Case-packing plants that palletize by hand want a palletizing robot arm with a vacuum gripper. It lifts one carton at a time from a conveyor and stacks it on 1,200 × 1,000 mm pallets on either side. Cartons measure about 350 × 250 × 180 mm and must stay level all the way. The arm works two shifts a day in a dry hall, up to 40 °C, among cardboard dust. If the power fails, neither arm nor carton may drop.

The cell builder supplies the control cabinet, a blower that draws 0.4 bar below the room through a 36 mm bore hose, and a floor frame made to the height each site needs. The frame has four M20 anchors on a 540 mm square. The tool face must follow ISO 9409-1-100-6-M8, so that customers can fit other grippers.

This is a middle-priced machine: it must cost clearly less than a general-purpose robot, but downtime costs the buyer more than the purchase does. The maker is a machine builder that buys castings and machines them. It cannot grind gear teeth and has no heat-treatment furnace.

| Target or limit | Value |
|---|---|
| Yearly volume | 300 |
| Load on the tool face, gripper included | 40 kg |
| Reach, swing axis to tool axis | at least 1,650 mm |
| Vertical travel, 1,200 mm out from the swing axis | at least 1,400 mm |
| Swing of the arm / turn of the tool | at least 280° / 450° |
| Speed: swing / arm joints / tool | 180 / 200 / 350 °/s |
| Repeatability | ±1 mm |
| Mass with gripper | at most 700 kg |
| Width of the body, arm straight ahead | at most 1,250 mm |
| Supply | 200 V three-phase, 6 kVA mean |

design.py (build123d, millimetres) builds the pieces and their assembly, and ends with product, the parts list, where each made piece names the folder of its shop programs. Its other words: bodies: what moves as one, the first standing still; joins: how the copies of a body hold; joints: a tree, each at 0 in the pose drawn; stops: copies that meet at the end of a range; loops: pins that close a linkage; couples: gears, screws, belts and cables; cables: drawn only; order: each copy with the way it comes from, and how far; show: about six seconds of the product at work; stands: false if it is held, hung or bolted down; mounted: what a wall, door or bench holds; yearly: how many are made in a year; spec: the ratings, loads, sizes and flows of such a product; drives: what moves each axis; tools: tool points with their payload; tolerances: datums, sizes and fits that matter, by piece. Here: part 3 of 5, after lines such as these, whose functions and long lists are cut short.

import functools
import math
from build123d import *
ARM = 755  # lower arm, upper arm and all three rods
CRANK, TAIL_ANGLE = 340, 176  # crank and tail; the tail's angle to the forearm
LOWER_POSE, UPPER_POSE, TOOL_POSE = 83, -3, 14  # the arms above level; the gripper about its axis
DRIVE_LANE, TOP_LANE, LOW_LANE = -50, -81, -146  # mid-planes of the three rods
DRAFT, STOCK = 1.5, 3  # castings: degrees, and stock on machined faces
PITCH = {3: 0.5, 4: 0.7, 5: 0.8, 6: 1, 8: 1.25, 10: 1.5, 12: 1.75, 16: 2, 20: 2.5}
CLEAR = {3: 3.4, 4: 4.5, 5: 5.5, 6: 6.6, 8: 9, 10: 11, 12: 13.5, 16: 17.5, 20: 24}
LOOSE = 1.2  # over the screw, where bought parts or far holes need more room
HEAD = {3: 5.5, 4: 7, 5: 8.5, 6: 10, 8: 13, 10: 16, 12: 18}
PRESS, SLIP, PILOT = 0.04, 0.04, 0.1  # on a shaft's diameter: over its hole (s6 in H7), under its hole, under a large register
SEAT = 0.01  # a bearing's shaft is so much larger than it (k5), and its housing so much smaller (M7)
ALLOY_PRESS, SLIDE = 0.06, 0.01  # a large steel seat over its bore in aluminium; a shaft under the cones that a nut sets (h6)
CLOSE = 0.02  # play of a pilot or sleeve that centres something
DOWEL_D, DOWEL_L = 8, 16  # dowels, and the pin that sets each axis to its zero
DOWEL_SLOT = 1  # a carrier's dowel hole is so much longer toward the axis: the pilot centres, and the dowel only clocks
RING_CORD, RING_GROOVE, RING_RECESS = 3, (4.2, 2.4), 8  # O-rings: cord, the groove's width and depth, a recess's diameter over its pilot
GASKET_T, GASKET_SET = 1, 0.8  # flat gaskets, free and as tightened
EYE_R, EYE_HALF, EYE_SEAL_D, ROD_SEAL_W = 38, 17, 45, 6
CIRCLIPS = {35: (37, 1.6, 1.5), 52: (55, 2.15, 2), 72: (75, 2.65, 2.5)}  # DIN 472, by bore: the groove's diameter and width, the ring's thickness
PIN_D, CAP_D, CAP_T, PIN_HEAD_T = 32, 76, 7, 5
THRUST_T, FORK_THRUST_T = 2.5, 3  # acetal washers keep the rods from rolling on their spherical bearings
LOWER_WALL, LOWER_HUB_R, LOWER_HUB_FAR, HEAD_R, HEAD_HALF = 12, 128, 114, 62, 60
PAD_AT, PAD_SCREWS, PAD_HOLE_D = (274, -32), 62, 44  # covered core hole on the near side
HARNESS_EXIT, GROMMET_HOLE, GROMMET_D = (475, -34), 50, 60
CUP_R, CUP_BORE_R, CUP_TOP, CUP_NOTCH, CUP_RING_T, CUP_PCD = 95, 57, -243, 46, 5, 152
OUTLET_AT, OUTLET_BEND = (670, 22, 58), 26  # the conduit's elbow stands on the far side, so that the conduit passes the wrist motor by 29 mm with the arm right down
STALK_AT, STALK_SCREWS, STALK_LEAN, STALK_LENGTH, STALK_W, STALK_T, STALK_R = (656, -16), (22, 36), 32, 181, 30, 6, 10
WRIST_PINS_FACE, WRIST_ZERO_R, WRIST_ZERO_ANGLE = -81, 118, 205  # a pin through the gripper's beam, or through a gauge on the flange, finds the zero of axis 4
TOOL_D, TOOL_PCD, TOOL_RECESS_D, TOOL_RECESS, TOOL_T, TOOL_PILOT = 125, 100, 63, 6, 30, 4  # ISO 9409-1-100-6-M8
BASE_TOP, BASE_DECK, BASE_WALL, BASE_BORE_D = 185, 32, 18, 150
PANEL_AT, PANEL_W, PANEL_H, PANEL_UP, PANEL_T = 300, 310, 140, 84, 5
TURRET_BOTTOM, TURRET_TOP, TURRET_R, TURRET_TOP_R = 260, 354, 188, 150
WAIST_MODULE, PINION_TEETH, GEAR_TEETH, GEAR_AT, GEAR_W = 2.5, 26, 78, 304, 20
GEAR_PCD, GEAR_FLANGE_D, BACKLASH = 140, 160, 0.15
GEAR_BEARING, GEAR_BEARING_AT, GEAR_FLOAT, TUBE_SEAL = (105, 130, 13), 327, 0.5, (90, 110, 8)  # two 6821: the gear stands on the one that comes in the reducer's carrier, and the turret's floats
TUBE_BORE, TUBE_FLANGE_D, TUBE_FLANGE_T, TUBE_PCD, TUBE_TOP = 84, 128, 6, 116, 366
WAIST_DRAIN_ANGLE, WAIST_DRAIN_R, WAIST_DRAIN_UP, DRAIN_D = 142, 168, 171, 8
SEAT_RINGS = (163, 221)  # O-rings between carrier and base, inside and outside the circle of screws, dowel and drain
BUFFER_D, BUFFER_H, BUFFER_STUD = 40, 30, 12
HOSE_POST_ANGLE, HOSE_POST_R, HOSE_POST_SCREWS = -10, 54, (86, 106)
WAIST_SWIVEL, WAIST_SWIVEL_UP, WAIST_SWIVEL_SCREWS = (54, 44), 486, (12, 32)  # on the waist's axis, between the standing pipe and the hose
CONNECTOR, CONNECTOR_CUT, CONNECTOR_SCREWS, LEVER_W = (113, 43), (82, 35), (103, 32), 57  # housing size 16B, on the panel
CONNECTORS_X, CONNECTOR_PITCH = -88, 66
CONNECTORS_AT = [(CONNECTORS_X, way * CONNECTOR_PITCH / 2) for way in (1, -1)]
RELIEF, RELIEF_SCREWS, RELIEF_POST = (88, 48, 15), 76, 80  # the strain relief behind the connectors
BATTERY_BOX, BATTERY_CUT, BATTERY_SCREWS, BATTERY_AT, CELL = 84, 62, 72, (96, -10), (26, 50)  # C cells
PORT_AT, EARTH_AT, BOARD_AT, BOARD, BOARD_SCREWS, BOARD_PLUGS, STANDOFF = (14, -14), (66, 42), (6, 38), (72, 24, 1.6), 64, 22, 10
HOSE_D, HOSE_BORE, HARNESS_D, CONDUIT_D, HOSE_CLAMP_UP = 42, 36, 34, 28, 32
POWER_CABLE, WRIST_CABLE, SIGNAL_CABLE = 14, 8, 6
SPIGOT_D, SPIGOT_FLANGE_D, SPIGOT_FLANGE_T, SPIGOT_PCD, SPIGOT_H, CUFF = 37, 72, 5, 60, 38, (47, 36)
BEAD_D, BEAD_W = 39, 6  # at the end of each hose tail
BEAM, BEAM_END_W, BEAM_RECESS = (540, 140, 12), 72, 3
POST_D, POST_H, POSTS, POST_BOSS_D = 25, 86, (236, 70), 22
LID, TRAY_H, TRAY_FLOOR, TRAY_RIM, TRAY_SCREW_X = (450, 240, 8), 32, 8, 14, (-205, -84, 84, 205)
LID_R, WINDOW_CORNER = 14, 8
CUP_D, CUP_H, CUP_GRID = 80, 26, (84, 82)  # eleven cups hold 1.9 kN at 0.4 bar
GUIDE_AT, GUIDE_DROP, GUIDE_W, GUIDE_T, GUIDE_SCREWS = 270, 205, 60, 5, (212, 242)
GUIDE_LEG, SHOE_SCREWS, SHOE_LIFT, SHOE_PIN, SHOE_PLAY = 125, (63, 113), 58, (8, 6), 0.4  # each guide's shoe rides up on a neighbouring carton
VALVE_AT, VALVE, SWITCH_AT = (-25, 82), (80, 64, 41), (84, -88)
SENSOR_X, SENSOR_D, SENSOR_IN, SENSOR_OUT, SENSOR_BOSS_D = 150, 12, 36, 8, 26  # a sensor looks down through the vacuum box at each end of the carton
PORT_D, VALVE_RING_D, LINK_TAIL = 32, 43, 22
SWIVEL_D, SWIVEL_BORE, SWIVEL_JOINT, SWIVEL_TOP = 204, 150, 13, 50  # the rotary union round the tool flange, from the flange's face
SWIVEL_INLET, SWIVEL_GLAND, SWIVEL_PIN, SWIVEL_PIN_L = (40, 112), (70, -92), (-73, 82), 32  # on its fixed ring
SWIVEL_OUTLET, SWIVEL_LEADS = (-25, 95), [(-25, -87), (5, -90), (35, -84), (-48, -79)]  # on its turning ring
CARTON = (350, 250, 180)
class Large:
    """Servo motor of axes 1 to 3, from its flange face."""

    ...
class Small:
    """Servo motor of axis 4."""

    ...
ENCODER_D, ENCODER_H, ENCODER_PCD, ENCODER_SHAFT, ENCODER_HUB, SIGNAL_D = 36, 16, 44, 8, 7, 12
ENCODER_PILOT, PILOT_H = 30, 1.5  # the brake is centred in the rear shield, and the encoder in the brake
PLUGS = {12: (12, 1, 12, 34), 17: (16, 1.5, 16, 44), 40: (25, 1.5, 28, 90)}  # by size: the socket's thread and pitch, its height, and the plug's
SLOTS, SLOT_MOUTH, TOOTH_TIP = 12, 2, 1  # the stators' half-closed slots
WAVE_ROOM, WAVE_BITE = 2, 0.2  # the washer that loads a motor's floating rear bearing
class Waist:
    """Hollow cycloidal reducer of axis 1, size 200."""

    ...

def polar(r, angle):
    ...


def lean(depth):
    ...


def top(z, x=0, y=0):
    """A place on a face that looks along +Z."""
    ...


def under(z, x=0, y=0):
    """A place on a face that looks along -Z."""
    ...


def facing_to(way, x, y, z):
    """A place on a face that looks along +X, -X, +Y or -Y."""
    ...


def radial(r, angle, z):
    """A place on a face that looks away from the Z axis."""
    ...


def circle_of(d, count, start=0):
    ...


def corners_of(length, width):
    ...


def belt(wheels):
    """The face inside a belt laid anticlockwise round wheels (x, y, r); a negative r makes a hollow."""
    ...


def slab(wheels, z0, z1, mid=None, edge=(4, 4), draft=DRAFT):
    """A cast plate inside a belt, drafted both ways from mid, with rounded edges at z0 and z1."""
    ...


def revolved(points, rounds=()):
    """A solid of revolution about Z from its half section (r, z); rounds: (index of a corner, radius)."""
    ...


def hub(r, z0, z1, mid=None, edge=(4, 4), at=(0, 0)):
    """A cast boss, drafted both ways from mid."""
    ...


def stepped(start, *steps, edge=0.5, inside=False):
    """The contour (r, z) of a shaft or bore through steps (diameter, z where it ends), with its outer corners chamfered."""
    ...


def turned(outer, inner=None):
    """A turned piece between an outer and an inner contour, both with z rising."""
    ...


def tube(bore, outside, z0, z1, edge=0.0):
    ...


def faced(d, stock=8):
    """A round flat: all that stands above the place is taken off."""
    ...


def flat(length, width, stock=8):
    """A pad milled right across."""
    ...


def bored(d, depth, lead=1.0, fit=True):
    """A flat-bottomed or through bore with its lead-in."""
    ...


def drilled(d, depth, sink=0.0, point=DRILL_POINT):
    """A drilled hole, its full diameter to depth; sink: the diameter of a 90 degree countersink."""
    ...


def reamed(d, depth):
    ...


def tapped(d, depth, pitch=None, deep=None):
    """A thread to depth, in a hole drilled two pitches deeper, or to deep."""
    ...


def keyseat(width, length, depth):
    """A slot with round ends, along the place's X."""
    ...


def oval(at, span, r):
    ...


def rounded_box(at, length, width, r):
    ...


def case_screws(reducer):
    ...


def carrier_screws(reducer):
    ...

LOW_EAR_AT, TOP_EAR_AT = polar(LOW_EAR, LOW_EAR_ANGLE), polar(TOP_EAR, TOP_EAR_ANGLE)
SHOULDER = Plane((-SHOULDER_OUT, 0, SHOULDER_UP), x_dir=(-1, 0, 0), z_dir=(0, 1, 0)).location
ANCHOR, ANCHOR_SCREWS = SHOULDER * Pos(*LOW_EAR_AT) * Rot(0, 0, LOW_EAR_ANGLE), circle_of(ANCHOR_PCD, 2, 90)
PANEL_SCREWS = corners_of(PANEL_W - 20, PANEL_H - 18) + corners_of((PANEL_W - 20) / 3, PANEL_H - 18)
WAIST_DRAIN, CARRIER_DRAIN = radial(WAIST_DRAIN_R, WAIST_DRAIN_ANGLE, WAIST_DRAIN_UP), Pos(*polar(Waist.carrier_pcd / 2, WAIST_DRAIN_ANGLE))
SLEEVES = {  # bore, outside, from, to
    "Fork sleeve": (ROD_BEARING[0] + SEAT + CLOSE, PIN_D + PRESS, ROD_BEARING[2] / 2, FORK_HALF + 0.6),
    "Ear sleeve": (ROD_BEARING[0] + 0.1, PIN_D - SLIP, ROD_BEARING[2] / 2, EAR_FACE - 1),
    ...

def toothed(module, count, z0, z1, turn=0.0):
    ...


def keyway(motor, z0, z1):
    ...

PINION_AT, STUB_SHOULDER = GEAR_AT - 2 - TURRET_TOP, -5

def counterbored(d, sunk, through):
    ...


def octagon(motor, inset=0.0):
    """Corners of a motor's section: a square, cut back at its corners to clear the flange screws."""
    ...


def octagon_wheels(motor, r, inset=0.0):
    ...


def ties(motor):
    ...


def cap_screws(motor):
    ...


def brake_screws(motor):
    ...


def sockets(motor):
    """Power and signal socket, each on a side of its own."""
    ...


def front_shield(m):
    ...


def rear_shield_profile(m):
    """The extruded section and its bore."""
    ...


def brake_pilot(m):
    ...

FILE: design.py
def rear_shield(m):
    start, (corners, bore) = m.stack_at + m.stack, rear_shield_profile(m)
    with BuildPart() as shield:
        with BuildSketch(Plane.XY.offset(start)):
            Polygon(*corners, align=None)
            Circle(bore / 2, mode=Mode.SUBTRACT)
        extrude(amount=m.rear_end - start)
        with Locations(under(start)):
            faced(1.2 * m.side)
            bored(m.register, m.web_at - start, 0.5)
        with Locations(under(m.web_at)):
            bored(m.rear[1] + 2 * SEAT, m.rear[2] + WAVE_ROOM, 0.5)  # H7: this bearing floats
        with Locations(under(m.web_at + m.rear[2] + WAVE_ROOM)):
            bored(brake_pilot(m), m.brake_at - m.web_at - m.rear[2] - WAVE_ROOM + 1, 0)  # in one set-up with the bearing's seat
        with Locations(top(m.rear_end)):
            faced(1.2 * m.side)
            bored(m.register, m.rear_end - m.brake_at, 0.5, False)
            with Locations(ties(m)):
                counterbored(m.tie, m.tie_sunk, m.rear_end - start + 1)
            with Locations(cap_screws(m)):
                tapped(m.cap_screw, 2 * m.cap_screw)
        with Locations(top(m.brake_at)):
            with Locations(brake_screws(m)):
                tapped(m.brake_screw, m.brake_screw_l - m.brake_h + 2 * PITCH[m.brake_screw])
            with Locations(lead_hole(m)):
                drilled(m.screw, m.brake_at - m.web_at + 1)
        for at, d in zip(sockets(m), (m.power_d, SIGNAL_D)):
            with Locations(at):
                tapped(PLUGS[d][0], (m.side - m.register) / 2 + 4, PLUGS[d][1])
    return shield.part


def lead_hole(m):
    """Where the stator's leads pass the rear shield's web."""
    return Pos((m.register + m.brake_d) / 4, 0)


def motor_shaft_contour(m):
    shoulder = lambda bearing: round(bearing[0] + 0.25 * (bearing[1] - bearing[0]))
    rear, brake_end = m.web_at, m.brake_at + m.brake_h
    return stepped(-m.stub, (m.stub_d - 0.02, STUB_SHOULDER), (m.front[0] + SEAT, m.front_at + m.front[2]), (shoulder(m.front), m.stack_at), (m.rotor_seat + PRESS, m.stack_at + m.stack),
                   (shoulder(m.rear), rear), (m.rear[0] + SEAT, rear + m.rear[2] + 1), (m.brake_shaft - SLIP, brake_end - 1), (ENCODER_SHAFT - SLIP, brake_end + ENCODER_HUB))


def key_at(m):
    return Pos(m.stub_d / 2, 0, (STUB_SHOULDER - m.stub) / 2) * Rot(0, 90, 0)


def brake_flat(m):
    return m.brake_shaft / 2 - m.brake_shaft / 11


def motor_shaft(m):
    with BuildPart() as shaft:
        add(turned(motor_shaft_contour(m)))
        with Locations(under(-m.stub)):
            tapped(m.end_screw, 0.7 * m.stub)
        with Locations(top(m.brake_at + m.brake_h + ENCODER_HUB)):
            tapped(3, 8)
        with Locations(key_at(m)):
            keyseat(m.key[0], m.key[2], m.key[1] / 2 + 0.4)
        with Locations(facing_to("+X", brake_flat(m), 0, m.brake_at + m.brake_h / 2 + 0.5)):
            flat(m.brake_h - 1, m.brake_shaft)
    return shaft.part


CAP_FOOT, WELL_WALL = 4, 0.7  # the wells of the screws have this share of the wall


def cap_body(m, wall=0.0):
    """The encoder cap's outside, or with wall its room. The inside corners at the screws' wells are rounded with half the wall."""
    well, h, corner = HEAD[m.cap_screw] / 2 + 1.5 + WELL_WALL * wall, m.cap_end - m.rear_end, m.cap_wall / 2
    with BuildPart() as shell:
        add(slab(octagon_wheels(m, 11 - wall, wall), -wall, h - wall, -wall, (0, 8 - wall), 3))
        for at in cap_screws(m):
            x, y, _ = at.position
            add(slab(oval((x + math.copysign(10, x), y), 20, well + lean(h)), CAP_FOOT if not wall else -2 * wall, h + 1, h + 1, (corner, 0)), mode=Mode.SUBTRACT)
            if wall:
                fillet([edge for edge in shell.edges(Select.NEW) if edge.center().Z > 0], corner)
    return shell.part


def encoder_cap(m):
    with BuildPart() as cover:
        add(cap_body(m))
        add(cap_body(m, m.cap_wall), mode=Mode.SUBTRACT)
        with Locations(cap_screws(m)):
            Cylinder(CLEAR[m.cap_screw] / 2, 3 * CAP_FOOT, mode=Mode.SUBTRACT)
    return cover.part


def make_motor_front_shield():
    return front_shield(Large)


def make_motor_rear_shield():
    return rear_shield(Large)


def make_motor_shaft():
    return motor_shaft(Large)


def make_motor_cap():
    return encoder_cap(Large)


def make_wrist_motor_front_shield():
    return front_shield(Small)


def make_wrist_motor_rear_shield():
    return rear_shield(Small)


def make_wrist_motor_shaft():
    return motor_shaft(Small)


def make_wrist_motor_cap():
    return encoder_cap(Small)


# ================================================================ sheet pieces
def holed(places, d):
    with Locations(places):
        Circle(d / 2, mode=Mode.SUBTRACT)


def make_arm_cover():
    with BuildPart() as cover:
        with BuildSketch():
            RectangleRounded(PAD_SCREWS + 22, PAD_SCREWS + 22, 11)
            holed(corners_of(PAD_SCREWS, PAD_SCREWS), CLEAR[8])
        extrude(amount=3)
    return cover.part


def make_cup_ring():
    with BuildPart() as ring:
        with BuildSketch():
            Circle(CUP_R - 2)
            Circle(CUP_BORE_R + 2, mode=Mode.SUBTRACT)
            holed(circle_of(CUP_PCD, 4, 45), CLEAR[6])
        extrude(amount=CUP_RING_T)
    return ring.part


def thrust_washer(t):
    with BuildPart() as washer:
        with BuildSketch():
            Circle(EYE_R - 1)
            Circle(PIN_D / 2 + 0.25, mode=Mode.SUBTRACT)
        extrude(amount=t)
    return washer.part


def make_thrust_washer():
    return thrust_washer(THRUST_T)


def make_fork_thrust_washer():
    return thrust_washer(FORK_THRUST_T)


RELIEF_POSTS = [Pos(CONNECTORS_X + way * RELIEF_SCREWS / 2, 0) for way in (-1, 1)]
CONNECTOR_SCREWS_AT = [Pos(*at) * corner for at in CONNECTORS_AT for corner in corners_of(*CONNECTOR_SCREWS)]
BATTERY_SCREWS_AT = [Pos(*BATTERY_AT) * corner for corner in corners_of(BATTERY_SCREWS, BATTERY_SCREWS)]
SPIGOT_SCREWS = circle_of(SPIGOT_PCD, 4, 45)
BOARD_POSTS = [Pos(BOARD_AT[0] + way * BOARD_SCREWS / 2, BOARD_AT[1]) for way in (-1, 1)]


def connector_plate_blank():
    with BuildPart() as plate:
        with BuildSketch():
            RectangleRounded(PANEL_W, PANEL_H, 8)
            holed(PANEL_SCREWS, 6 + LOOSE)
            holed([PORT_AT], PORT_D)
            holed([Pos(*PORT_AT) * at for at in SPIGOT_SCREWS], CLEAR[5])
            with Locations(CONNECTORS_AT):
                RectangleRounded(CONNECTOR_CUT[0] + 1, CONNECTOR_CUT[1] + 1, 3, mode=Mode.SUBTRACT)
            with Locations(BATTERY_AT):
                RectangleRounded(BATTERY_CUT + 1, BATTERY_CUT + 1, 3, mode=Mode.SUBTRACT)
        extrude(amount=PANEL_T)
    return plate.part


def make_connector_plate():
    with BuildPart() as plate:
        add(connector_plate_blank())
        with Locations([top(PANEL_T) * at for at in CONNECTOR_SCREWS_AT + BATTERY_SCREWS_AT]):
            tapped(4, PANEL_T + 2)
        with Locations([top(PANEL_T) * at for at in BOARD_POSTS]):
            tapped(3, PANEL_T + 2)
        with Locations([top(PANEL_T) * at for at in RELIEF_POSTS]):
            tapped(5, PANEL_T + 2)
        with Locations(top(PANEL_T, *EARTH_AT)):
            tapped(6, PANEL_T + 2)
    return plate.part


def make_battery_board():
    with BuildPart() as board:
        with BuildSketch():
            Rectangle(*BOARD[:2])
            holed([(way * BOARD_SCREWS / 2, 0) for way in (-1, 1)], 3.2)
        extrude(amount=BOARD[2])
    return board.part


def strap(legs, angles, width, t, r, holes=(), slot=None):
    """A bent strip that starts along +X on z = 0: straight legs, bends (up is positive) of inner radius r, holes (leg, from its start, d), and a slot (middle, length, width) in the first leg."""
    at = Location()
    with BuildPart() as strip:
        for k, length in enumerate(legs):
            with Locations(at):
                Box(length, width, t, align=(Align.MIN, Align.CENTER, Align.MIN))
                for _, x, d in (hole for hole in holes if hole[0] == k):
                    with Locations((x, 0)):
                        Cylinder(d / 2, 2 * t, mode=Mode.SUBTRACT)
            at *= Pos(length, 0)
            if k < len(angles):
                centre = r + t if angles[k] > 0 else -r
                end = Face.make_rect(t, width, Plane((0, 0, t / 2), x_dir=(0, 0, 1), z_dir=(1, 0, 0)))
                add(Solid.revolve(end, abs(angles[k]), Axis((0, 0, centre), (0, -math.copysign(1, angles[k]), 0))).moved(at))
                at *= bend_of(angles[k], t, r)
        if slot:
            with BuildSketch():
                with Locations((slot[0], 0)):
                    SlotOverall(*slot[1:])
            extrude(amount=t, mode=Mode.SUBTRACT)
    return strip.part


def bend_of(angle, t, r):
    centre = r + t if angle > 0 else -r
    return Pos(0, 0, centre) * Rot(0, -angle, 0) * Pos(0, 0, -centre)


STALK_FOOT, STALK_TAB_HOLE = STALK_SCREWS[1] + 10, 20
STALK = dict(legs=[STALK_FOOT, STALK_LENGTH - 10, 34], angles=[90 - STALK_LEAN, -90], width=STALK_W, t=STALK_T, r=STALK_R,
             holes=[*((0, STALK_FOOT - x, CLEAR[6]) for x in STALK_SCREWS), (2, STALK_TAB_HOLE, CLEAR[8])])
GUIDE_FOOT = GUIDE_AT - 2 * GUIDE_T - GUIDE_SCREWS[0] + 15
GUIDE = dict(legs=[GUIDE_FOOT, GUIDE_LEG], angles=[90], width=GUIDE_W, t=GUIDE_T, r=GUIDE_T, holes=[(0, x - GUIDE_SCREWS[0] + 15, CLEAR[8]) for x in GUIDE_SCREWS])
GUIDE_SIDE = Pos(GUIDE_FOOT, 0) * bend_of(90, GUIDE_T, GUIDE_T)
SHOE_PINS, SHOE_TOP = [GUIDE_SIDE * under(0, x) for x in SHOE_SCREWS], SHOE_SCREWS[0] - 15
SHOE = dict(legs=[GUIDE_DROP - 4 * GUIDE_T - SHOE_TOP, 24], angles=[90], width=GUIDE_W, t=GUIDE_T, r=GUIDE_T,
            slot=((sum(SHOE_SCREWS) + SHOE_LIFT) / 2 - SHOE_TOP, SHOE_SCREWS[1] - SHOE_SCREWS[0] + SHOE_LIFT + SHOE_PIN[0], SHOE_PIN[0] + SHOE_PLAY))
HOSE_POST_END = HOSE_POST_SCREWS[1] + 10
HOSE_POST_FOOT, HOSE_POST_HOLES = HOSE_POST_END - HOSE_POST_R - STALK_T - STALK_R, [WAIST_SWIVEL_UP + z - TURRET_TOP - STALK_T - STALK_R for z in WAIST_SWIVEL_SCREWS]
HOSE_POST = dict(legs=[HOSE_POST_FOOT, HOSE_POST_HOLES[1] + 12], angles=[90], width=STALK_W, t=STALK_T, r=STALK_R,
                 holes=[*((0, HOSE_POST_END - r, CLEAR[6]) for r in HOSE_POST_SCREWS), *((1, x, CLEAR[6]) for x in HOSE_POST_HOLES)])


def make_hose_stalk():
    return strap(**STALK)


def make_hose_post():
    return strap(**HOSE_POST)


def make_side_guide():
    with BuildPart() as guide:
        add(strap(**GUIDE))
        with Locations(SHOE_PINS):
            tapped(6, GUIDE_T + 2)
    return guide.part


def make_guide_shoe():
    return strap(**SHOE)


# ================================================================ gripper
POSTS_AT = corners_of(*POSTS)
TRAY_SCREWS = [Pos(x, y * (LID[1] - TRAY_RIM) / 2) for x in TRAY_SCREW_X for y in (-1, 1)]
CUPS_AT = [Pos((k - (count - 1) / 2) * CUP_GRID[0], row * CUP_GRID[1]) for row, count in ((-1, 4), (0, 3), (1, 4)) for k in range(count)]
SWIVEL_SCREWS, SENSORS_AT = corners_of(128, 60), circle_of(2 * SENSOR_X, 2)
VALVE_SCREWS = [Pos(VALVE_AT[0] + way * (VALVE[0] / 2 + 7), VALVE_AT[1]) for way in (-1, 1)]


def gripper_beam_blank():
    length, width, t = BEAM
    with BuildPart() as beam:
        with BuildSketch():
            end, r = (length - BEAM_END_W) / 2, BEAM_END_W / 2
            add(belt([(end, 0, r), (0, 0, width / 2), (-end, 0, r), (0, 0, width / 2)]))
            with Locations((170, 0), (-170, 0)):
                SlotOverall(56, 36, mode=Mode.SUBTRACT)
            holed([(0, 0)], 60)
        extrude(amount=t)
    return beam.part

def make_gripper_beam():
    t = BEAM[2]
    with BuildPart() as beam:
        add(gripper_beam_blank())
        with Locations(top(t)):
            bored(TOOL_D + PILOT, BEAM_RECESS, 0.5)
            with Locations(POSTS_AT):
                drilled(CLEAR[8], t + 1)
            with Locations(SWIVEL_SCREWS):
                drilled(CLEAR[6], t + 1)
            with Locations((-WRIST_ZERO_R, 0)):
                reamed(DOWEL_D, t + 1)
            with Locations([(way * x, 0) for way in (-1, 1) for x in GUIDE_SCREWS]):
                tapped(8, t + 3)
        with Locations(top(t - BEAM_RECESS)):
            with Locations(circle_of(TOOL_PCD, 6, 30)):
                drilled(CLEAR[8], t)
            with Locations((TOOL_PCD / 2, 0)):
                reamed(DOWEL_D, t - BEAM_RECESS + 1)
    return beam.part


def post_contour():
    return stepped(0, (POST_D, POST_H), edge=1)


def make_gripper_post():
    with BuildPart() as post:
        add(turned(post_contour()))
        with Locations(top(POST_H), under(0)):
            tapped(8, 20)
    return post.part


def vacuum_lid_blank():
    with BuildPart() as lid:
        with BuildSketch():
            RectangleRounded(*LID[:2], LID_R)
            holed(POSTS_AT, CLEAR[8])
            holed([VALVE_AT], PORT_D)
        extrude(amount=LID[2])
    return lid.part


def make_vacuum_lid():
    t = LID[2]
    with BuildPart() as lid:
        add(vacuum_lid_blank())
        with Locations(top(t)):
            with Locations(TRAY_SCREWS + VALVE_SCREWS):
                tapped(6, t + 2)
            with Locations(SWITCH_AT):
                tapped(10, t + 2, 1)
            with Locations(SENSORS_AT):
                tapped(SENSOR_D, t + 2, 1)
    return lid.part


def gasket_windows():
    """Middle and length of each; the two webs between them seal round the posts' screws and the sensors."""
    start, end = SENSOR_X + SENSOR_BOSS_D / 2, LID[0] / 2 - TRAY_RIM
    return [(0, POSTS[0] - POST_BOSS_D), *((way * (start + end) / 2, end - start) for way in (-1, 1))]


def make_tray_gasket():
    with BuildPart() as gasket:
        with BuildSketch():
            RectangleRounded(*LID[:2], LID_R)
            for x, length in gasket_windows():
                with Locations((x, 0)):
                    RectangleRounded(length, LID[1] - 2 * TRAY_RIM, WINDOW_CORNER, mode=Mode.SUBTRACT)
            holed(POSTS_AT, CLEAR[8])
            holed(TRAY_SCREWS, CLEAR[6])
            holed(SENSORS_AT, CLEAR[SENSOR_D])
        extrude(amount=GASKET_T)
    return gasket.part


@functools.cache
def vacuum_tray_outside():
    rim = TRAY_H + STOCK
    with BuildPart() as tray:
        add(slab(rounded_box((0, 0), *LID[:2], LID_R), -STOCK, rim, rim, (3, 0)))
    return tray.part


def vacuum_tray_core():
    with BuildPart() as room:
        add(slab(rounded_box((0, 0), LID[0] - 2 * TRAY_RIM + 1, LID[1] - 2 * TRAY_RIM + 1, 10), TRAY_FLOOR, TRAY_H + 25, TRAY_H + 25, (4, 0)))
        with Locations(POSTS_AT):
            add(hub(POST_BOSS_D / 2, 0, TRAY_H + STOCK, 0, (0, 0)), mode=Mode.SUBTRACT)
        with Locations(SENSORS_AT):
            add(hub(SENSOR_BOSS_D / 2, 0, TRAY_H + STOCK, 0, (0, 0)), mode=Mode.SUBTRACT)
    return room.part


def make_vacuum_tray():
    with BuildPart() as tray:
        add(vacuum_tray_outside())
        add(vacuum_tray_core(), mode=Mode.SUBTRACT)
        with Locations(top(TRAY_H), under(0)):
            flat(LID[0] + 4, LID[1] + 4)
        with Locations([under(0) * at for at in TRAY_SCREWS]):
            drilled(CLEAR[6], TRAY_H + 1)
        with Locations([under(0) * at for at in POSTS_AT]):
            drilled(CLEAR[8], TRAY_H + 1)
        with Locations([under(0) * at for at in SENSORS_AT]):
            drilled(CLEAR[SENSOR_D], TRAY_H + 1)
        with Locations([under(0) * at for at in CUPS_AT]):
            tapped(16, TRAY_FLOOR + 3, 1.5)
    return tray.part


def make_spigot_gasket():
    with BuildPart() as gasket:
        with BuildSketch():
            Circle(SPIGOT_FLANGE_D / 2)
            holed([(0, 0)], PORT_D)
            holed(SPIGOT_SCREWS, CLEAR[5])
        extrude(amount=GASKET_T)
    return gasket.part


SPIGOT_NECK = (SPIGOT_FLANGE_T + 5, SPIGOT_H - BEAD_W)


def spigot_contours():
    return stepped(0, (SPIGOT_FLANGE_D, SPIGOT_FLANGE_T), (BEAD_D, SPIGOT_H), edge=1.5), stepped(0, (HOSE_BORE - 5, SPIGOT_H), inside=True)


def make_hose_spigot():
    with BuildPart() as tail:
        add(turned(*spigot_contours()))
        add(tube(SPIGOT_D, BEAD_D + 1, *SPIGOT_NECK), mode=Mode.SUBTRACT)
        with Locations([under(0) * at for at in SPIGOT_SCREWS]):
            drilled(CLEAR[5], SPIGOT_FLANGE_T + 1)
    return tail.part


# ================================================================ bought parts
def socketed(half, key, z0, z1):
    with BuildPart() as screw:
        add(revolved(half))
        with BuildSketch(Plane.XY.offset(z0)):
            RegularPolygon(key / 2, 6, major_radius=False)
        extrude(amount=z1 - z0, mode=Mode.SUBTRACT)
    return screw.part


KEY = {3: 2.5, 4: 3, 5: 4, 6: 5, 8: 6, 10: 8, 12: 10}


def shank(d, length):
    tip = min(0.6, 0.12 * d)
    return [(0, -length), (d / 2 - tip, -length), (d / 2, tip - length)]


@functools.cache
def screw(name):
    """ISO 4762 cap screws, ISO 7380 button heads and ISO 10642 countersunk screws, by their names."""
    standard, size = name.split(" M")
    d, length = map(int, size.split("x"))
    if standard == "ISO10642":
        return socketed([*shank(d, length), (d / 2, -0.62 * d), (1.12 * d, 0), (0, 0)], KEY[d] - 1, -0.4 * d, 0)
    if standard == "ISO7380":
        r, h = 0.875 * d, 0.55 * d
        return socketed([*shank(d, length), (d / 2, 0), (r, 0), (r, 0.15 * h), (0.85 * r, 0.5 * h), (0.45 * r, h), (0, h)], KEY[d] - 1, 0.3 * h, h)
    r = HEAD[d] / 2
    return socketed([*shank(d, length), (d / 2, 0), (r, 0), (r, 0.9 * d), (r - 0.1 * d, d), (0, d)], KEY[d], 0.45 * d, d)


def hexagon(flats, z0, z1, bore=0):
    with BuildPart() as prism:
        with BuildSketch(Plane.XY.offset(z0)):
            RegularPolygon(flats / 2, 6, major_radius=False)
            if bore:
                Circle(bore / 2, mode=Mode.SUBTRACT)
        extrude(amount=z1 - z0)
    return prism.part


def block(length, width, z0, z1, r=0.0, at=(0, 0)):
    with BuildPart() as prism:
        with BuildSketch(Plane.XY.offset(z0)):
            with Locations(at):
                RectangleRounded(length, width, r) if r else Rectangle(length, width)
        extrude(amount=z1 - z0)
    return prism.part


def built(solids, less=()):
    with BuildPart() as part:
        add(solids)
        if less:
            add(less, mode=Mode.SUBTRACT)
    return part.part


def holes(places, d, z0, z1):
    return [tube(0, d, z0, z1).moved(at) for at in places]


def bearing(size, kind):
    """Inner ring with its rolling elements, and outer ring, on z = 0. A tapered one has its cone's wide end up."""
    r0, r1, w = size[0] / 2, size[1] / 2, size[2]
    at = lambda f, g: (r0 + f * (r1 - r0), g * w)
    race = {"ball": [(0.25, 0), (0.25, 0.25), (0.55, 0.2), (0.78, 0.4), (0.78, 0.6), (0.55, 0.8), (0.25, 0.75), (0.25, 1)],
            "spherical": [(0.3, 0), (0.3, 0.1), (0.68, 0.1), (0.8, 0.35), (0.8, 0.65), (0.68, 0.9), (0.3, 0.9), (0.3, 1)],
            "tapered": [(0.2, 0), (0.2, 0.08), (0.55, 0.06), (0.8, 0.78), (0.45, 0.86), (0.45, 1)]}[kind]
    track = {"ball": [(0.72, 1), (0.72, 0.67), *race[4:2:-1], (0.72, 0.33), (0.72, 0)], "spherical": [(0.68, 1), *race[5:1:-1], (0.68, 0)], "tapered": [(0.8, 0.78), (0.55, 0.06), (0.55, 0)]}[kind]
    play = lambda point: (point[0] + 0.05, point[1])
    inner = revolved([at(0, 1), at(0, 0), *(at(*p) for p in race)])
    return inner, revolved([at(1, 0), at(1, track[0][1]), *(play(at(*p)) for p in track)])


def lip_seal(size):  # at its nominal size, without press allowance, garter spring or the lip's preload
    r0, r1, w = size[0] / 2, size[1] / 2, size[2]
    t = min(1.5, (r1 - r0) / 3)
    return revolved([(r0 + t / 2, 0), (r1, 0), (r1, w), (r1 - t, w), (r1 - t, t), (r0 + 1.3 * t, t), (r0 + t, 0.8 * w), (r0, 0.7 * w), (r0, 0.5 * w)])


def circlip(bore):
    d, _, t = CIRCLIPS[bore]
    return built([tube(round(0.89 * bore), d, 0, t)], [block(16, 6, -1, 3, at=(d / 2 - 3, 0))])


def dowel(length=DOWEL_L):
    return tube(0, DOWEL_D, 0, length, 0.8)


def shoulder_screw():
    d, length = SHOE_PIN
    return socketed([*shank(6, 8), (3, 0), (d / 2, 0), (d / 2, length), (HEAD[d] / 2, length), (HEAD[d] / 2, length + 5.5), (0, length + 5.5)], 4, length + 2, length + 5.5)


def lock_nut(size):
    bore, outside, t = size
    return built([tube(bore, outside, 0, t, 0.8)], [block(5, 6, 0, t, at=(outside / 2, 0)).moved(Rot(0, 0, 90 * k)) for k in range(4)])


def o_ring(middle):
    return Solid.make_torus(middle / 2, RING_CORD / 2)


def ring_groove(middle):
    return tube(middle - RING_GROOVE[0], middle + RING_GROOVE[0], 0, RING_GROOVE[1])


def buffer(height, stud):
    return revolved([(0, -stud), (5, -stud), (5, 0), (BUFFER_D / 2, 0), (BUFFER_D / 2 - height / 10, height), (0, height)], [(4, 5)])


# ---------------------------------------------------------------- motor parts
def stator(m):
    """Laminations with twelve slots, their register rings, and the holes for the tie screws."""
    z0, z1 = m.stack_at, m.stack_at + m.stack
    with BuildPart() as stack:
        with BuildSketch(Plane.XY.offset(z0)):
            Polygon(*octagon(m), align=None)
            holed(ties(m), m.tie + LOOSE)
        extrude(amount=m.stack)
        add(tube(0, m.register - SLIP, z0 - 2, z1 + 2))
        add([tube(0, m.bore, z0, z1), tube(0, m.coil_d + 1, z0 - 2, z0), tube(0, m.coil_d + 1, z1, z1 + 2), *coil_sides(m)], mode=Mode.SUBTRACT)
        with BuildSketch(Plane.XY.offset(z0)):
            with PolarLocations(m.bore / 2, SLOTS):
                Rectangle(4 * TOOTH_TIP, SLOT_MOUTH)
        extrude(amount=m.stack, mode=Mode.SUBTRACT)
    return stack.part


def coil_sides(m):
    """The winding in the slots, between parallel teeth."""
    with BuildPart() as sides:
        with BuildSketch(Plane.XY.offset(m.stack_at)):
            Circle(m.coil_d / 2)
            Circle(m.bore / 2 + TOOTH_TIP, mode=Mode.SUBTRACT)
            with PolarLocations(m.bore / 2, SLOTS, 180 / SLOTS):
                Rectangle(m.bore, m.tooth, mode=Mode.SUBTRACT)
        extrude(amount=m.stack)
    return sides.solids()


def winding(m):
    z0, z1 = m.stack_at, m.stack_at + m.stack
    return built([tube(m.bore + 2, m.coil_d, z0 - m.coil_h, z0, 2), tube(m.bore + 2, m.coil_d, z1, z1 + m.coil_h, 2), *coil_sides(m)])


def rotor(m):
    d, z0, z1 = m.bore - 2 * m.gap, m.stack_at, m.stack_at + m.stack
    return built([tube(m.rotor_seat, d, z0, z1)], [block(d / 12, d / 30, z0, z1, at=(d / 2, 0)).moved(Rot(0, 0, 45 * k)) for k in range(8)])


def brake(m):
    """Magnet body with armature and pressure plate, and the friction disc on its hub."""
    h, disc, boss = m.brake_h, m.brake_pcd - CLEAR[m.brake_screw] - 4, m.brake_shaft + 10
    case = built([tube(m.brake_shaft + 3, m.brake_d, 0, h, 0.5), tube(m.brake_shaft + 3, brake_pilot(m) - CLOSE, -PILOT_H, 1, 0.3)],
                 [tube(0, disc + 2, 0.14 * h, 0.34 * h), tube(0, boss + 2, 1.5, 0.6 * h), tube(boss + 10, disc - 4, 0.5 * h, 0.66 * h), *holes(brake_screws(m), CLEAR[m.brake_screw], 0, h),
                  *holes(circle_of(ENCODER_PCD, 2), 3, h - 6, h), tube(0, ENCODER_PILOT, h - PILOT_H - 0.5, h)])
    bore = built([tube(0, m.brake_shaft, 0, h)], [block(10, m.brake_shaft, 0, h, at=(brake_flat(m) + 5 + SLIP, 0))])
    return case, built([tube(0, disc, 0.14 * h + 0.1, 0.34 * h - 0.1), tube(0, boss, 2, 0.55 * h)], [bore])


def wave_washer(m):
    """An open, waved ring, which bears on the outer ring only."""
    r0, r1 = (m.rear[0] + 3 * m.rear[1]) / 8, m.rear[1] / 2 - 0.2
    rise = lambda angle: (WAVE_ROOM + WAVE_BITE - m.wave_t) * (1 + math.cos(math.radians(m.waves * angle))) / 2
    return Solid.make_loft([Wire.make_polygon([(*polar(r, angle), rise(angle) + z) for r, z in ((r0, 0), (r1, 0), (r1, m.wave_t), (r0, m.wave_t))]) for angle in range(0, 360, 45 // m.waves)])


def pilot_ring(m):
    return o_ring(m.pilot - PILOT + RING_CORD)


def encoder():
    """Case, its board, and the code disc on its hub."""
    ears = slab(oval((0, 0), ENCODER_PCD, 4.5), 0, 2, 0, (0, 0), 0)
    case = built([tube(0, ENCODER_D, 0, ENCODER_H, 0.5), ears, tube(ENCODER_PILOT - 4, ENCODER_PILOT - CLOSE, -PILOT_H, 1, 0.3)],
                 [tube(0, ENCODER_D - 3, 1.5, ENCODER_H - 1.5), tube(0, 15, 0, 2), tube(0, 7, 0, ENCODER_H), *holes(circle_of(ENCODER_PCD, 2), CLEAR[3], 0, 2)])
    board = built([tube(7, ENCODER_D - 3, 10, 11.5), block(8, 8, 11.5, 13, at=(-9, 0)), block(5, 8, 8.3, 10, at=(11, 0))])
    return case, board, built([tube(CLEAR[3], 14, 0.5, ENCODER_HUB + 2), tube(ENCODER_SHAFT, ENCODER_D - 7, 6, 7)], [tube(0, ENCODER_SHAFT, 0, ENCODER_HUB)])


def socket(d):
    """A panel socket with its thread into the wall, and its contact insert."""
    thread, _, height, _ = PLUGS[d]
    return built([tube(0, thread, -8, 0), tube(0, d + 1.5, 0, 3), tube(0, d, 3, height)], [tube(0, 0.8 * d, height / 2, height)])


def plug(d):
    _, _, seat, height = PLUGS[d]
    return revolved([(d / 2, 4), (d / 2 + 2, 4), (d / 2 + 2, seat + 4), (d / 2, seat + 5), (0.4 * d, height), (0, height), (0, seat), (d / 2, seat)])


def shaft_key(m):
    width, height, length = m.key
    with BuildPart() as key:
        with BuildSketch(Plane.XY.offset(-height / 2 - 0.4)):
            SlotOverall(length, width)
        extrude(amount=height)
    return key.part


# ---------------------------------------------------------------- cycloidal reducers
def ratio_of(r):
    return 1 + r.pins * r.planet / r.sun


def cranks_of(r):
    return circle_of(2 * r.crank_r, r.cranks)


def ball_rows(r, more=0.0):
    """The two angular-contact main bearings."""
    gap = r.disc_at + 2 * r.disc_t + 3
    return [Solid.make_torus(r.carrier_d / 2 + 0.3 * r.ball, r.ball / 2 + more).moved(Pos(0, 0, z)) for z in (r.disc_at - 2 - 0.6 * r.ball, gap + 0.6 * r.ball)]


def posts(r, z0, z1, more=0.0):
    r0, r1, half = r.post
    sector = Face.make_rect(r1 - r0 + 2 * more, z1 - z0, Plane(((r0 + r1) / 2, 0, (z0 + z1) / 2), x_dir=(1, 0, 0), z_dir=(0, -1, 0)))
    half += math.degrees(more / r0)
    return [Solid.revolve(sector, 2 * half, Axis.Z).moved(Rot(0, 0, 360 * (k + 0.5) / r.cranks - half)) for k in range(r.cranks)]


def case_ring_at(r):
    return (r.top + r.end) / 2 if r.end - r.top < 20 else r.top + 5


def reducer_case(r):
    """Pin housing with its pins and main bearings."""
    z0, z1 = r.disc_at - 1, r.disc_at + 2 * r.disc_t + 2
    outer = stepped(r.start, (r.case_d - SLIP, r.seat), (r.flange_d, r.top), (r.case_d - SLIP, r.end), edge=1)
    inner = stepped(r.start, (r.carrier_d + r.ball, z0), (2 * r.pin_r, z1), (r.carrier_d + r.ball, r.end), edge=0, inside=True)
    groove = tube(r.case_d - 2 * RING_GROOVE[1], r.case_d + 1, case_ring_at(r) - RING_GROOVE[0] / 2, case_ring_at(r) + RING_GROOVE[0] / 2)
    return built([turned(outer, inner), *ball_rows(r), *holes(circle_of(2 * r.pin_r, r.pins), r.pin_d, z0, z1)], [groove, *holes(case_screws(r), r.screw if r is Waist else max(CLEAR[r.screw], r.screw + LOOSE), r.seat, r.top)])


def reducer_carrier(r):
    """Output flange, posts and hold flange. It is ordered with a radial slot for the dowel."""
    z0, z1 = r.disc_at - 1, r.disc_at + 2 * r.disc_t + 2
    less = [tube(0, r.centre_d, 0, r.carrier_h), *ball_rows(r, 0.1), *holes(cranks_of(r), r.journal_d + 0.1, 0.3 * z0, r.carrier_h), ring_groove(r.ring_d),
            slab(oval((r.dowel[0], 0), DOWEL_SLOT, (DOWEL_D + PILOT) / 2), 0, DOWEL_L / 2 + 1, 0, (0, 0), 0).moved(Rot(0, 0, r.dowel[1]))]
    if r.head_at:
        less += holes(carrier_screws(r), CLEAR[r.carrier_screw], 0, r.head_at) + holes(carrier_screws(r), HEAD[r.carrier_screw] + 1, r.head_at, r.carrier_h)
    else:
        less += holes(carrier_screws(r), r.carrier_screw, 0, 2 * r.carrier_screw + 2)
    if r is Waist:
        floor = r.carrier_h - GEAR_BEARING[2]
        less += [*holes(circle_of(TUBE_PCD, 4, 45), 6, 0, 14), tube(0, GEAR_BEARING[1] - SEAT, floor, r.carrier_h), tube(0, GEAR_BEARING[1] - 6, floor - 1, floor),
                 *holes([CARRIER_DRAIN], DRAIN_D, 0, z0), *map(ring_groove, SEAT_RINGS)]
    return built([tube(0, r.carrier_d - SLIP, 0, z0, 0.5), *posts(r, z0, z1), tube(0, r.carrier_d - SLIP, z1, r.carrier_h, 0.5)], less)


def reducer_seal(r):
    return tube(r.carrier_d - 0.16 * r.ball, r.carrier_d + r.ball, r.start, r.start + 0.45 * r.ball)


def reducer_crankshaft(r):
    """Crankshaft with its two eccentrics and its spur gear."""
    cams = [tube(0, r.cam_d, r.disc_at + k * (r.disc_t + 1), r.disc_at + k * (r.disc_t + 1) + r.disc_t).moved(Pos(way * r.throw, 0)) for k, way in enumerate((1, -1))]
    gear = toothed(r.module, r.planet, r.gear_at, r.gear_at + r.gear_w, 0 if r.planet % 2 else 180 / r.planet)
    return built([tube(0, r.journal_d, 0.3 * r.disc_at + 0.5, r.gear_at + r.gear_w + 2), *cams, gear])


def reducer_disc(r, way):
    """A lobed disc, for the eccentric on +X (1) or -X (-1)."""
    def point(t):
        x, y = r.pin_r * math.cos(t) - r.throw * math.cos(r.pins * t), r.pin_r * math.sin(t) - r.throw * math.sin(r.pins * t)
        nx, ny = r.pin_r * math.cos(t) - r.throw * r.pins * math.cos(r.pins * t), r.pin_r * math.sin(t) - r.throw * r.pins * math.sin(r.pins * t)
        back = (r.pin_d / 2 + 0.2) / math.hypot(nx, ny)
        return way * (x - back * nx), way * (y - back * ny)
    lobe, z = math.tau / (r.pins - 1), r.disc_at + (way < 0) * (r.disc_t + 1)
    arcs = [Edge.make_three_point_arc(*(point((k + f) * lobe) for f in part)) for k in range(r.pins - 1) for part in ((-0.14, 0, 0.14), (0.14, 0.5, 0.86))]
    disc = Solid.extrude(Face(Wire(arcs)).moved(Pos(0, 0, z)), (0, 0, r.disc_t))
    return built([disc], [tube(0, r.centre_d + 4 * r.throw, z, z + r.disc_t), *holes(cranks_of(r), r.cam_d + 0.1, z, z + r.disc_t), *posts(r, z, z + r.disc_t, r.throw + 0.4)])


def input_gear(r, m):
    """The reducer's input gear, on its motor's shaft."""
    z0, z1 = r.gear_at - 2 - r.motor_at, r.gear_at + r.gear_w + 2 - r.motor_at
    return built([toothed(r.module, r.sun, z0, z1), tube(0, r.module * (r.sun - 2.6), z1, z1 + 3), tube(0, 1.6 * m.stub_d, z1 + 2.5, STUB_SHOULDER - 1, 0.5)],
                 [tube(0, m.stub_d, -m.stub, 0), keyway(m, -m.stub, 0), tube(0, CLEAR[m.end_screw], z0, 0)])


def waist_input():
    """The hollow input gear, with its flange for the centre gear. The upper journal (k5) takes its bearing on the bench. The lower one (h6, greased) slides into the
    carrier's bearing, which bears under 1% of its rating, while the gear is turned to find the mesh with the three spur gears."""
    r, seat, (d, _, width) = Waist, GEAR_AT - BASE_TOP, GEAR_BEARING
    journals = stepped(r.carrier_h - width, (d - SLIDE, r.carrier_h), (r.module * (r.sun - 2.5) + 0.6, seat - 11), (GEAR_FLANGE_D, seat), (d + SEAT, GEAR_BEARING_AT + width - BASE_TOP))
    return built([turned(journals), toothed(r.module, r.sun, r.carrier_h + 1.5, seat - 11)],
                 [tube(0, r.centre_d + 1, 0, 200), *holes(circle_of(GEAR_PCD, 6), 6, seat - 11, seat)])


# ---------------------------------------------------------------- fittings
def grease_nipple():
    return built([tube(0, 10, -7, 0), hexagon(11, 0, 5), revolved([(0, 5), (3, 5), (2.3, 9), (3.2, 11), (1.5, 14), (0, 14)])])


def grease_plug():
    return built([tube(0, 10, -9, -1)], [hexagon(5, -5, 0)])


LUG_OUT, LUG_H = 13, 12


def earth_lug():
    """A ring terminal whose barrel is bent up."""
    return built([tube(0, 12, 0, 1), block(LUG_OUT, 5, 0, 1, at=(LUG_OUT / 2, 0)), tube(0, 6, 0, LUG_H).moved(Pos(LUG_OUT, 0))], [tube(0, 6.4, 0, 1)])


def grommet():
    """A split rubber bush that grips the harness; its lip springs out behind the wall."""
    r, wall = GROMMET_HOLE / 2 + 0.6, LOWER_WALL + 4
    return revolved([(HARNESS_D / 2, -wall - 5), (r - 2, -wall - 5), (r + 1, -wall - 1), (r, -wall), (r, 0), (GROMMET_D / 2, 0), (GROMMET_D / 2, 4), (HARNESS_D / 2 + 5, 12), (HARNESS_D / 2, 12)])


def hose_clip():
    return built([tube(CUFF[0] - 0.6, CUFF[0] + 1, 0, 9), block(8, 18, 0, 9, 2, (CUFF[0] / 2 + 4, 0))])


def hose_clamp():
    """A ring on a foot with an M8 stud; the hose runs along X."""
    ring = tube(HOSE_D + 1, HOSE_D + 18, -13, 13, 1).moved(facing_to("+X", 0, 0, HOSE_CLAMP_UP))
    return built([ring, block(24, 24, 0, 7, 3), tube(0, 8, -14, 0)])


CLIP_T, PAIR_D = 3, POWER_CABLE + SIGNAL_CABLE
RELIEF_HOLES = [[(-27, -12, POWER_CABLE), (-9, -12, POWER_CABLE), (9, -12, POWER_CABLE), (25, -12, WRIST_CABLE)], [(x, 12, SIGNAL_CABLE) for x in (-26, -13, 0, 13, 26)]]


def clip_eye(d=HARNESS_D):
    return 0, d / 2 + 15, d / 2 + 3


def harness_clip(d=HARNESS_D):
    """A cushioned P-clip with its screw at the origin; the harness runs along X."""
    _, out, up = clip_eye(d)
    ring = tube(d + 1, d + 6, -10, 10).moved(facing_to("+X", 0, out, up))
    return built([ring, block(20, out + 6, 0, CLIP_T, at=(0, out / 2 - 7))], [tube(0, CLEAR[8], 0, CLIP_T)])


def harness_guide():
    """A ring with a bell-mouthed liner, in which the harness slides along X."""
    _, out, up = clip_eye()
    bore, rim = HARNESS_D / 2 + 1, HARNESS_D / 2 + 6
    ring = revolved([(bore, -10), (rim, -10), (rim, 10), (bore, 10)], [(0, 3), (3, 3)]).moved(facing_to("+X", 0, out, up))
    return built([ring, block(20, out - 2, 0, CLIP_T, at=(0, out / 2 - 11))], [tube(0, CLEAR[8], 0, CLIP_T)])


def strain_relief():
    """A split frame whose rubber inserts grip the power cables in one row and the signal cables in the other."""
    length, width, t = RELIEF
    return built([block(length, width, 0, t, 5)], [*(tube(0, d, 0, t).moved(Pos(x, y)) for row in RELIEF_HOLES for x, y, d in row), *holes(circle_of(RELIEF_SCREWS, 2), CLEAR[5], 0, t)])


def relief_post():
    return built([hexagon(10, 0, RELIEF_POST), tube(0, 5, -PANEL_T, 0)], [tube(0, 5, RELIEF_POST - 13, RELIEF_POST)])


GLAND_H = 20


def conduit_gland():
    return built([tube(0, 16, -10, 0), hexagon(26, 0, 7), tube(0, CONDUIT_D + 1, 7, GLAND_H, 1.5)], [tube(0, 10, -10, GLAND_H)])


ELBOW_MOUTH = facing_to("+Y", 0, OUTLET_BEND - 7, OUTLET_BEND + 7)


def conduit_elbow():
    """A gland that turns the conduit toward +Y; its nut locks it at any angle."""
    with BuildPart() as elbow:
        with BuildSketch(Plane.XY.offset(7)):
            Circle(11)
            Circle(5, mode=Mode.SUBTRACT)
        revolve(axis=Axis((0, OUTLET_BEND, 7), (-1, 0, 0)), revolution_arc=90)
        add([tube(10, 16, -10, 0), hexagon(26, 0, 7, 10), tube(10, CONDUIT_D + 1, 7, GLAND_H).moved(ELBOW_MOUTH)])
    return elbow.part


def cable_gland():
    return built([tube(0, 16, -8, 0), hexagon(20, 0, 5), tube(0, 18, 5, GLAND_H, 3)], [tube(0, 6, -8, GLAND_H)])


def panel_connector(way):
    """A bulkhead housing with its insert and locking lever; two coding pins stand at one end, and two coding bushes at the other."""
    length, width = CONNECTOR_CUT
    shell = built([block(*CONNECTOR, 0, 4, 4), block(length + 2, width + 2, 4, 26, 4), block(length, width, -14, 0, 3), block(length - 16, LEVER_W, 14, 20, 2)],
                  [block(length - 3, width - 3, 14, 26, 2), *holes(corners_of(*CONNECTOR_SCREWS), CLEAR[4], 0, 4)])
    coding = corners_of(length - 11, width - 11)[::way]
    return built([shell, *holes(coding[:2], 4, 14, 25)], holes(coding[2:], 4.2, 3, 14))


def power_connector():
    """Three modules of three 40 A pins, and one of twelve 10 A pins for axis 4 and the brakes."""
    heavy, light = [Pos(15 * x - 7.5, 9 * y) for x in (-1, 0, 1) for y in (-1, 0, 1)], [Pos(22.5 + 4 * x, 6 * y - 9) for x in (-1, 0, 1) for y in range(4)]
    return built([panel_connector(1), *holes(heavy, 4, 14, 22), *holes(light, 1.6, 14, 22)])


def signal_connector():
    """Forty sockets: seven for each encoder, and six for the gripper."""
    return built([panel_connector(-1)], holes([Pos(6 * x - 27, 6 * y - 9) for x in range(10) for y in range(4)], 1.7, 6, 14))


CELLS_AT = corners_of(CELL[0] + 2, CELL[0] + 2)
LID_SCREWS_AT = circle_of(BATTERY_SCREWS, 2)


def battery_box():
    """The holder, and its lid."""
    holder = built([block(BATTERY_BOX, BATTERY_BOX, 0, 8, 5), block(BATTERY_CUT, BATTERY_CUT, 5 - CELL[1], 0, 3)],
                   [*holes(CELLS_AT, CELL[0] + 0.4, 8 - CELL[1], 8), *holes(corners_of(BATTERY_SCREWS, BATTERY_SCREWS), CLEAR[4], 0, 8), *holes(LID_SCREWS_AT, 4, 0, 8)])
    return holder, built([block(BATTERY_BOX, BATTERY_CUT - 3, 8, 12, 6)], holes(LID_SCREWS_AT, CLEAR[4], 8, 12))


def board_post():
    return built([hexagon(5.5, 0, STANDOFF), tube(0, 3, -PANEL_T, 0)], [tube(0, 3, STANDOFF - 7, STANDOFF)])


def suction_cup():
    r = CUP_D / 2
    return revolved([(4, 9), (8, 9), (8, 0), (r - 12, 0), (r - 2, -7), (r - 12, -14), (r, -CUP_H), (r - 3, -CUP_H), (r - 16, -14), (r - 7, -7), (r - 14, -3), (4, -3)])


def hose_tail(length):
    return turned(stepped(0, (SPIGOT_D, length - BEAD_W), (BEAD_D, length)))


def outward(at):
    """A place whose X points away from the axis."""
    return Pos(*at) * Rot(0, 0, math.degrees(math.atan2(at[1], at[0])))


SWIVEL_SUMP, INLET_TAIL = BEAM_RECESS - BEAM[2] + 1, SPIGOT_H - SPIGOT_FLANGE_T


def swivel():
    """The fixed and the turning ring of the rotary union, with the air's way round between them; its bearing, seals and slip rings are left out"""
    r, bore, seat, low, high, air = SWIVEL_D / 2, SWIVEL_BORE / 2, (TOOL_D + PILOT) / 2, SWIVEL_JOINT, SWIVEL_TOP, HOSE_BORE - 5
    inlet, gland, pin, outlet = map(outward, (SWIVEL_INLET, SWIVEL_GLAND, SWIVEL_PIN, SWIVEL_OUTLET))
    hood = revolved([(bore + 5.1, high - 6), (r - 4, high - 6), (r - 4, low), (r, low), (r, high), (bore + 9.1, high), (bore + 9.1, high - 2.1), (bore + 5.1, high - 2.1)], [(4, 3)])
    fixed = built([hood, block(42, 38, low, high, 6).moved(inlet), hose_tail(INLET_TAIL).moved(inlet * top(high)), block(34, 32, low, high, 6).moved(gland), block(22, 22, high - 12, high, 4).moved(pin)],
                  [tube(0, air, low + 3, high + INLET_TAIL).moved(inlet), block(28, air - 1, low + 3, high - 6.5, at=(-14, 0)).moved(inlet), tube(0, 16, high - 13, high).moved(gland),
                   slab(oval((0, 0), 2, (DOWEL_D + PILOT) / 2), high - 13, high, high, (0, 0), 0).moved(pin)])
    sleeve_ring = revolved([(seat, BEAM_RECESS), (r, BEAM_RECESS), (r, low - 0.1), (bore + 5, low - 0.1), (bore + 5, high - 2), (bore + 9, high - 2), (bore + 9, high), (bore, high), (bore, 24), (seat, 24)])
    turning = built([sleeve_ring, block(42, 58, SWIVEL_SUMP, low - 0.1, 8).moved(outlet), hose_tail(LINK_TAIL).moved(outlet * under(SWIVEL_SUMP)), *holes([Pos(*at) for at in SWIVEL_LEADS], 12, SWIVEL_SUMP, low - 1)],
                    [tube(0, air, SWIVEL_SUMP - LINK_TAIL, 0).moved(outlet), block(35, 50, SWIVEL_SUMP + 2, low - 2, 4).moved(outlet), block(13, 50, 0, low, 3, (-11, 0)).moved(outlet),
                     *holes(SWIVEL_SCREWS, 6, BEAM_RECESS, BEAM_RECESS + 16)])
    return fixed, turning


WAIST_SWIVEL_FOOT = [radial(HOSE_POST_R, 0, z) for z in WAIST_SWIVEL_SCREWS]


def waist_swivel():
    """The housing with its foot and upper hose tail, and the stem with the lower one; its ball races and lip seal are left out"""
    (d, h), air = WAIST_SWIVEL, HOSE_BORE - 5
    journal = lambda play: turned(stepped(0, (38 + play, 10 - play / 2), (46 + play, 22 + play / 2), (38 + play, h - 8 + play), edge=0))
    housing = built([tube(0, d, 0, h, 2), block(HOSE_POST_R, STALK_W, 3, h - 3, at=(HOSE_POST_R / 2, 0)), hose_tail(INLET_TAIL).moved(top(h))],
                    [journal(PILOT), tube(0, air, 0, h + INLET_TAIL), *holes(WAIST_SWIVEL_FOOT, 6, -13, 0)])
    return housing, built([journal(0), hose_tail(LINK_TAIL).moved(under(0))], [tube(0, air, -LINK_TAIL, h)])


VALVE_INLET, COIL_L = top(VALVE[2], SWIVEL_OUTLET[0] - VALVE_AT[0], SWIVEL_OUTLET[1] - VALVE_AT[1]), 60
VALVE_SOCKET = facing_to("-Y", 0, -VALVE[1] / 2 - COIL_L, VALVE[2] / 2 + 1)


def vacuum_valve():
    """Drawn sucking. With power it shuts its inlet, and opens the tray to the room through the silencer."""
    length, width, height = VALVE
    return built([block(length, width, 0, height, 8), block(length + 28, 24, 0, 6, 5), hose_tail(LINK_TAIL).moved(VALVE_INLET), tube(0, height - 4, -COIL_L - 4, 0, 2).moved(VALVE_SOCKET),
                  tube(0, SIGNAL_D, 0, PLUGS[SIGNAL_D][2]).moved(VALVE_SOCKET), tube(0, PORT_D, -2, 4, 1).moved(facing_to("+Y", 0, width / 2, height / 2))],
                 [tube(0, PORT_D, 0, 12), block(PORT_D + 4, 48, 8, height - 6, 6, (0, 5.5)), tube(0, HOSE_BORE - 5, -8, LINK_TAIL).moved(VALVE_INLET), ring_groove(VALVE_RING_D),
                  *holes(circle_of(length + 14, 2), CLEAR[6], 0, 6)])


SWITCH_H = 46
SWITCH_SOCKET = facing_to("-X", -10, 0, SWITCH_H - 14)


def vacuum_switch():
    return built([tube(0, 10, -8, 0), hexagon(17, 0, 6), tube(0, 22, 6, SWITCH_H, 2), tube(0, SIGNAL_D, -2, PLUGS[SIGNAL_D][2]).moved(SWITCH_SOCKET)], [tube(0, 3, -8, 4)])


def carton_sensor():
    """A threaded barrel with its lens below and an M12 socket on top."""
    return built([tube(0, SENSOR_D, -SENSOR_IN, SENSOR_OUT + PLUGS[SIGNAL_D][2], 0.5)], [tube(0, SENSOR_D - 3, -SENSOR_IN, 0.5 - SENSOR_IN)])


def carton():
    return built([block(*CARTON[:2], -CARTON[2], 0, 3)])


# ================================================================ places in the product
LOWER = SHOULDER * Rot(0, 0, LOWER_POSE)
CRANKED = SHOULDER * Rot(0, 0, UPPER_POSE + TAIL_ANGLE)
ELBOW = SHOULDER * Pos(*polar(ARM, LOWER_POSE))
UPPER = ELBOW * Rot(0, 0, UPPER_POSE)
WRIST = ELBOW * Pos(*polar(ARM, UPPER_POSE))
RODS = [SHOULDER * Pos(*polar(CRANK, UPPER_POSE + TAIL_ANGLE), DRIVE_LANE) * Rot(0, 0, LOWER_POSE),
        SHOULDER * Pos(*LOW_EAR_AT, LOW_LANE) * Rot(0, 0, LOWER_POSE),
        ELBOW * Pos(*TOP_EAR_AT, TOP_LANE) * Rot(0, 0, UPPER_POSE)]
EYES = [rod * Pos(x, 0) for rod in RODS for x in (0, ARM)]
PINS = [*EYES[:2], ANCHOR * top(LOW_LANE), ELBOW * under(LOW_LANE, *LOW_EAR_AT), ELBOW * top(TOP_LANE, *TOP_EAR_AT), WRIST * top(TOP_LANE, *TOP_EAR_AT)]  # the plate's lower ear lies beyond its rod
PIVOT_CAPS = [pin * top(SLEEVES["Fork sleeve" if k < 2 else "Ear sleeve"][3]) for k, pin in enumerate(PINS)]
IN_GROOVE, ON_PILOT = top(RING_GROOVE[1] - RING_CORD / 2), top(-RING_CORD / 2)  # O-rings, drawn as far into the other face as they are squeezed
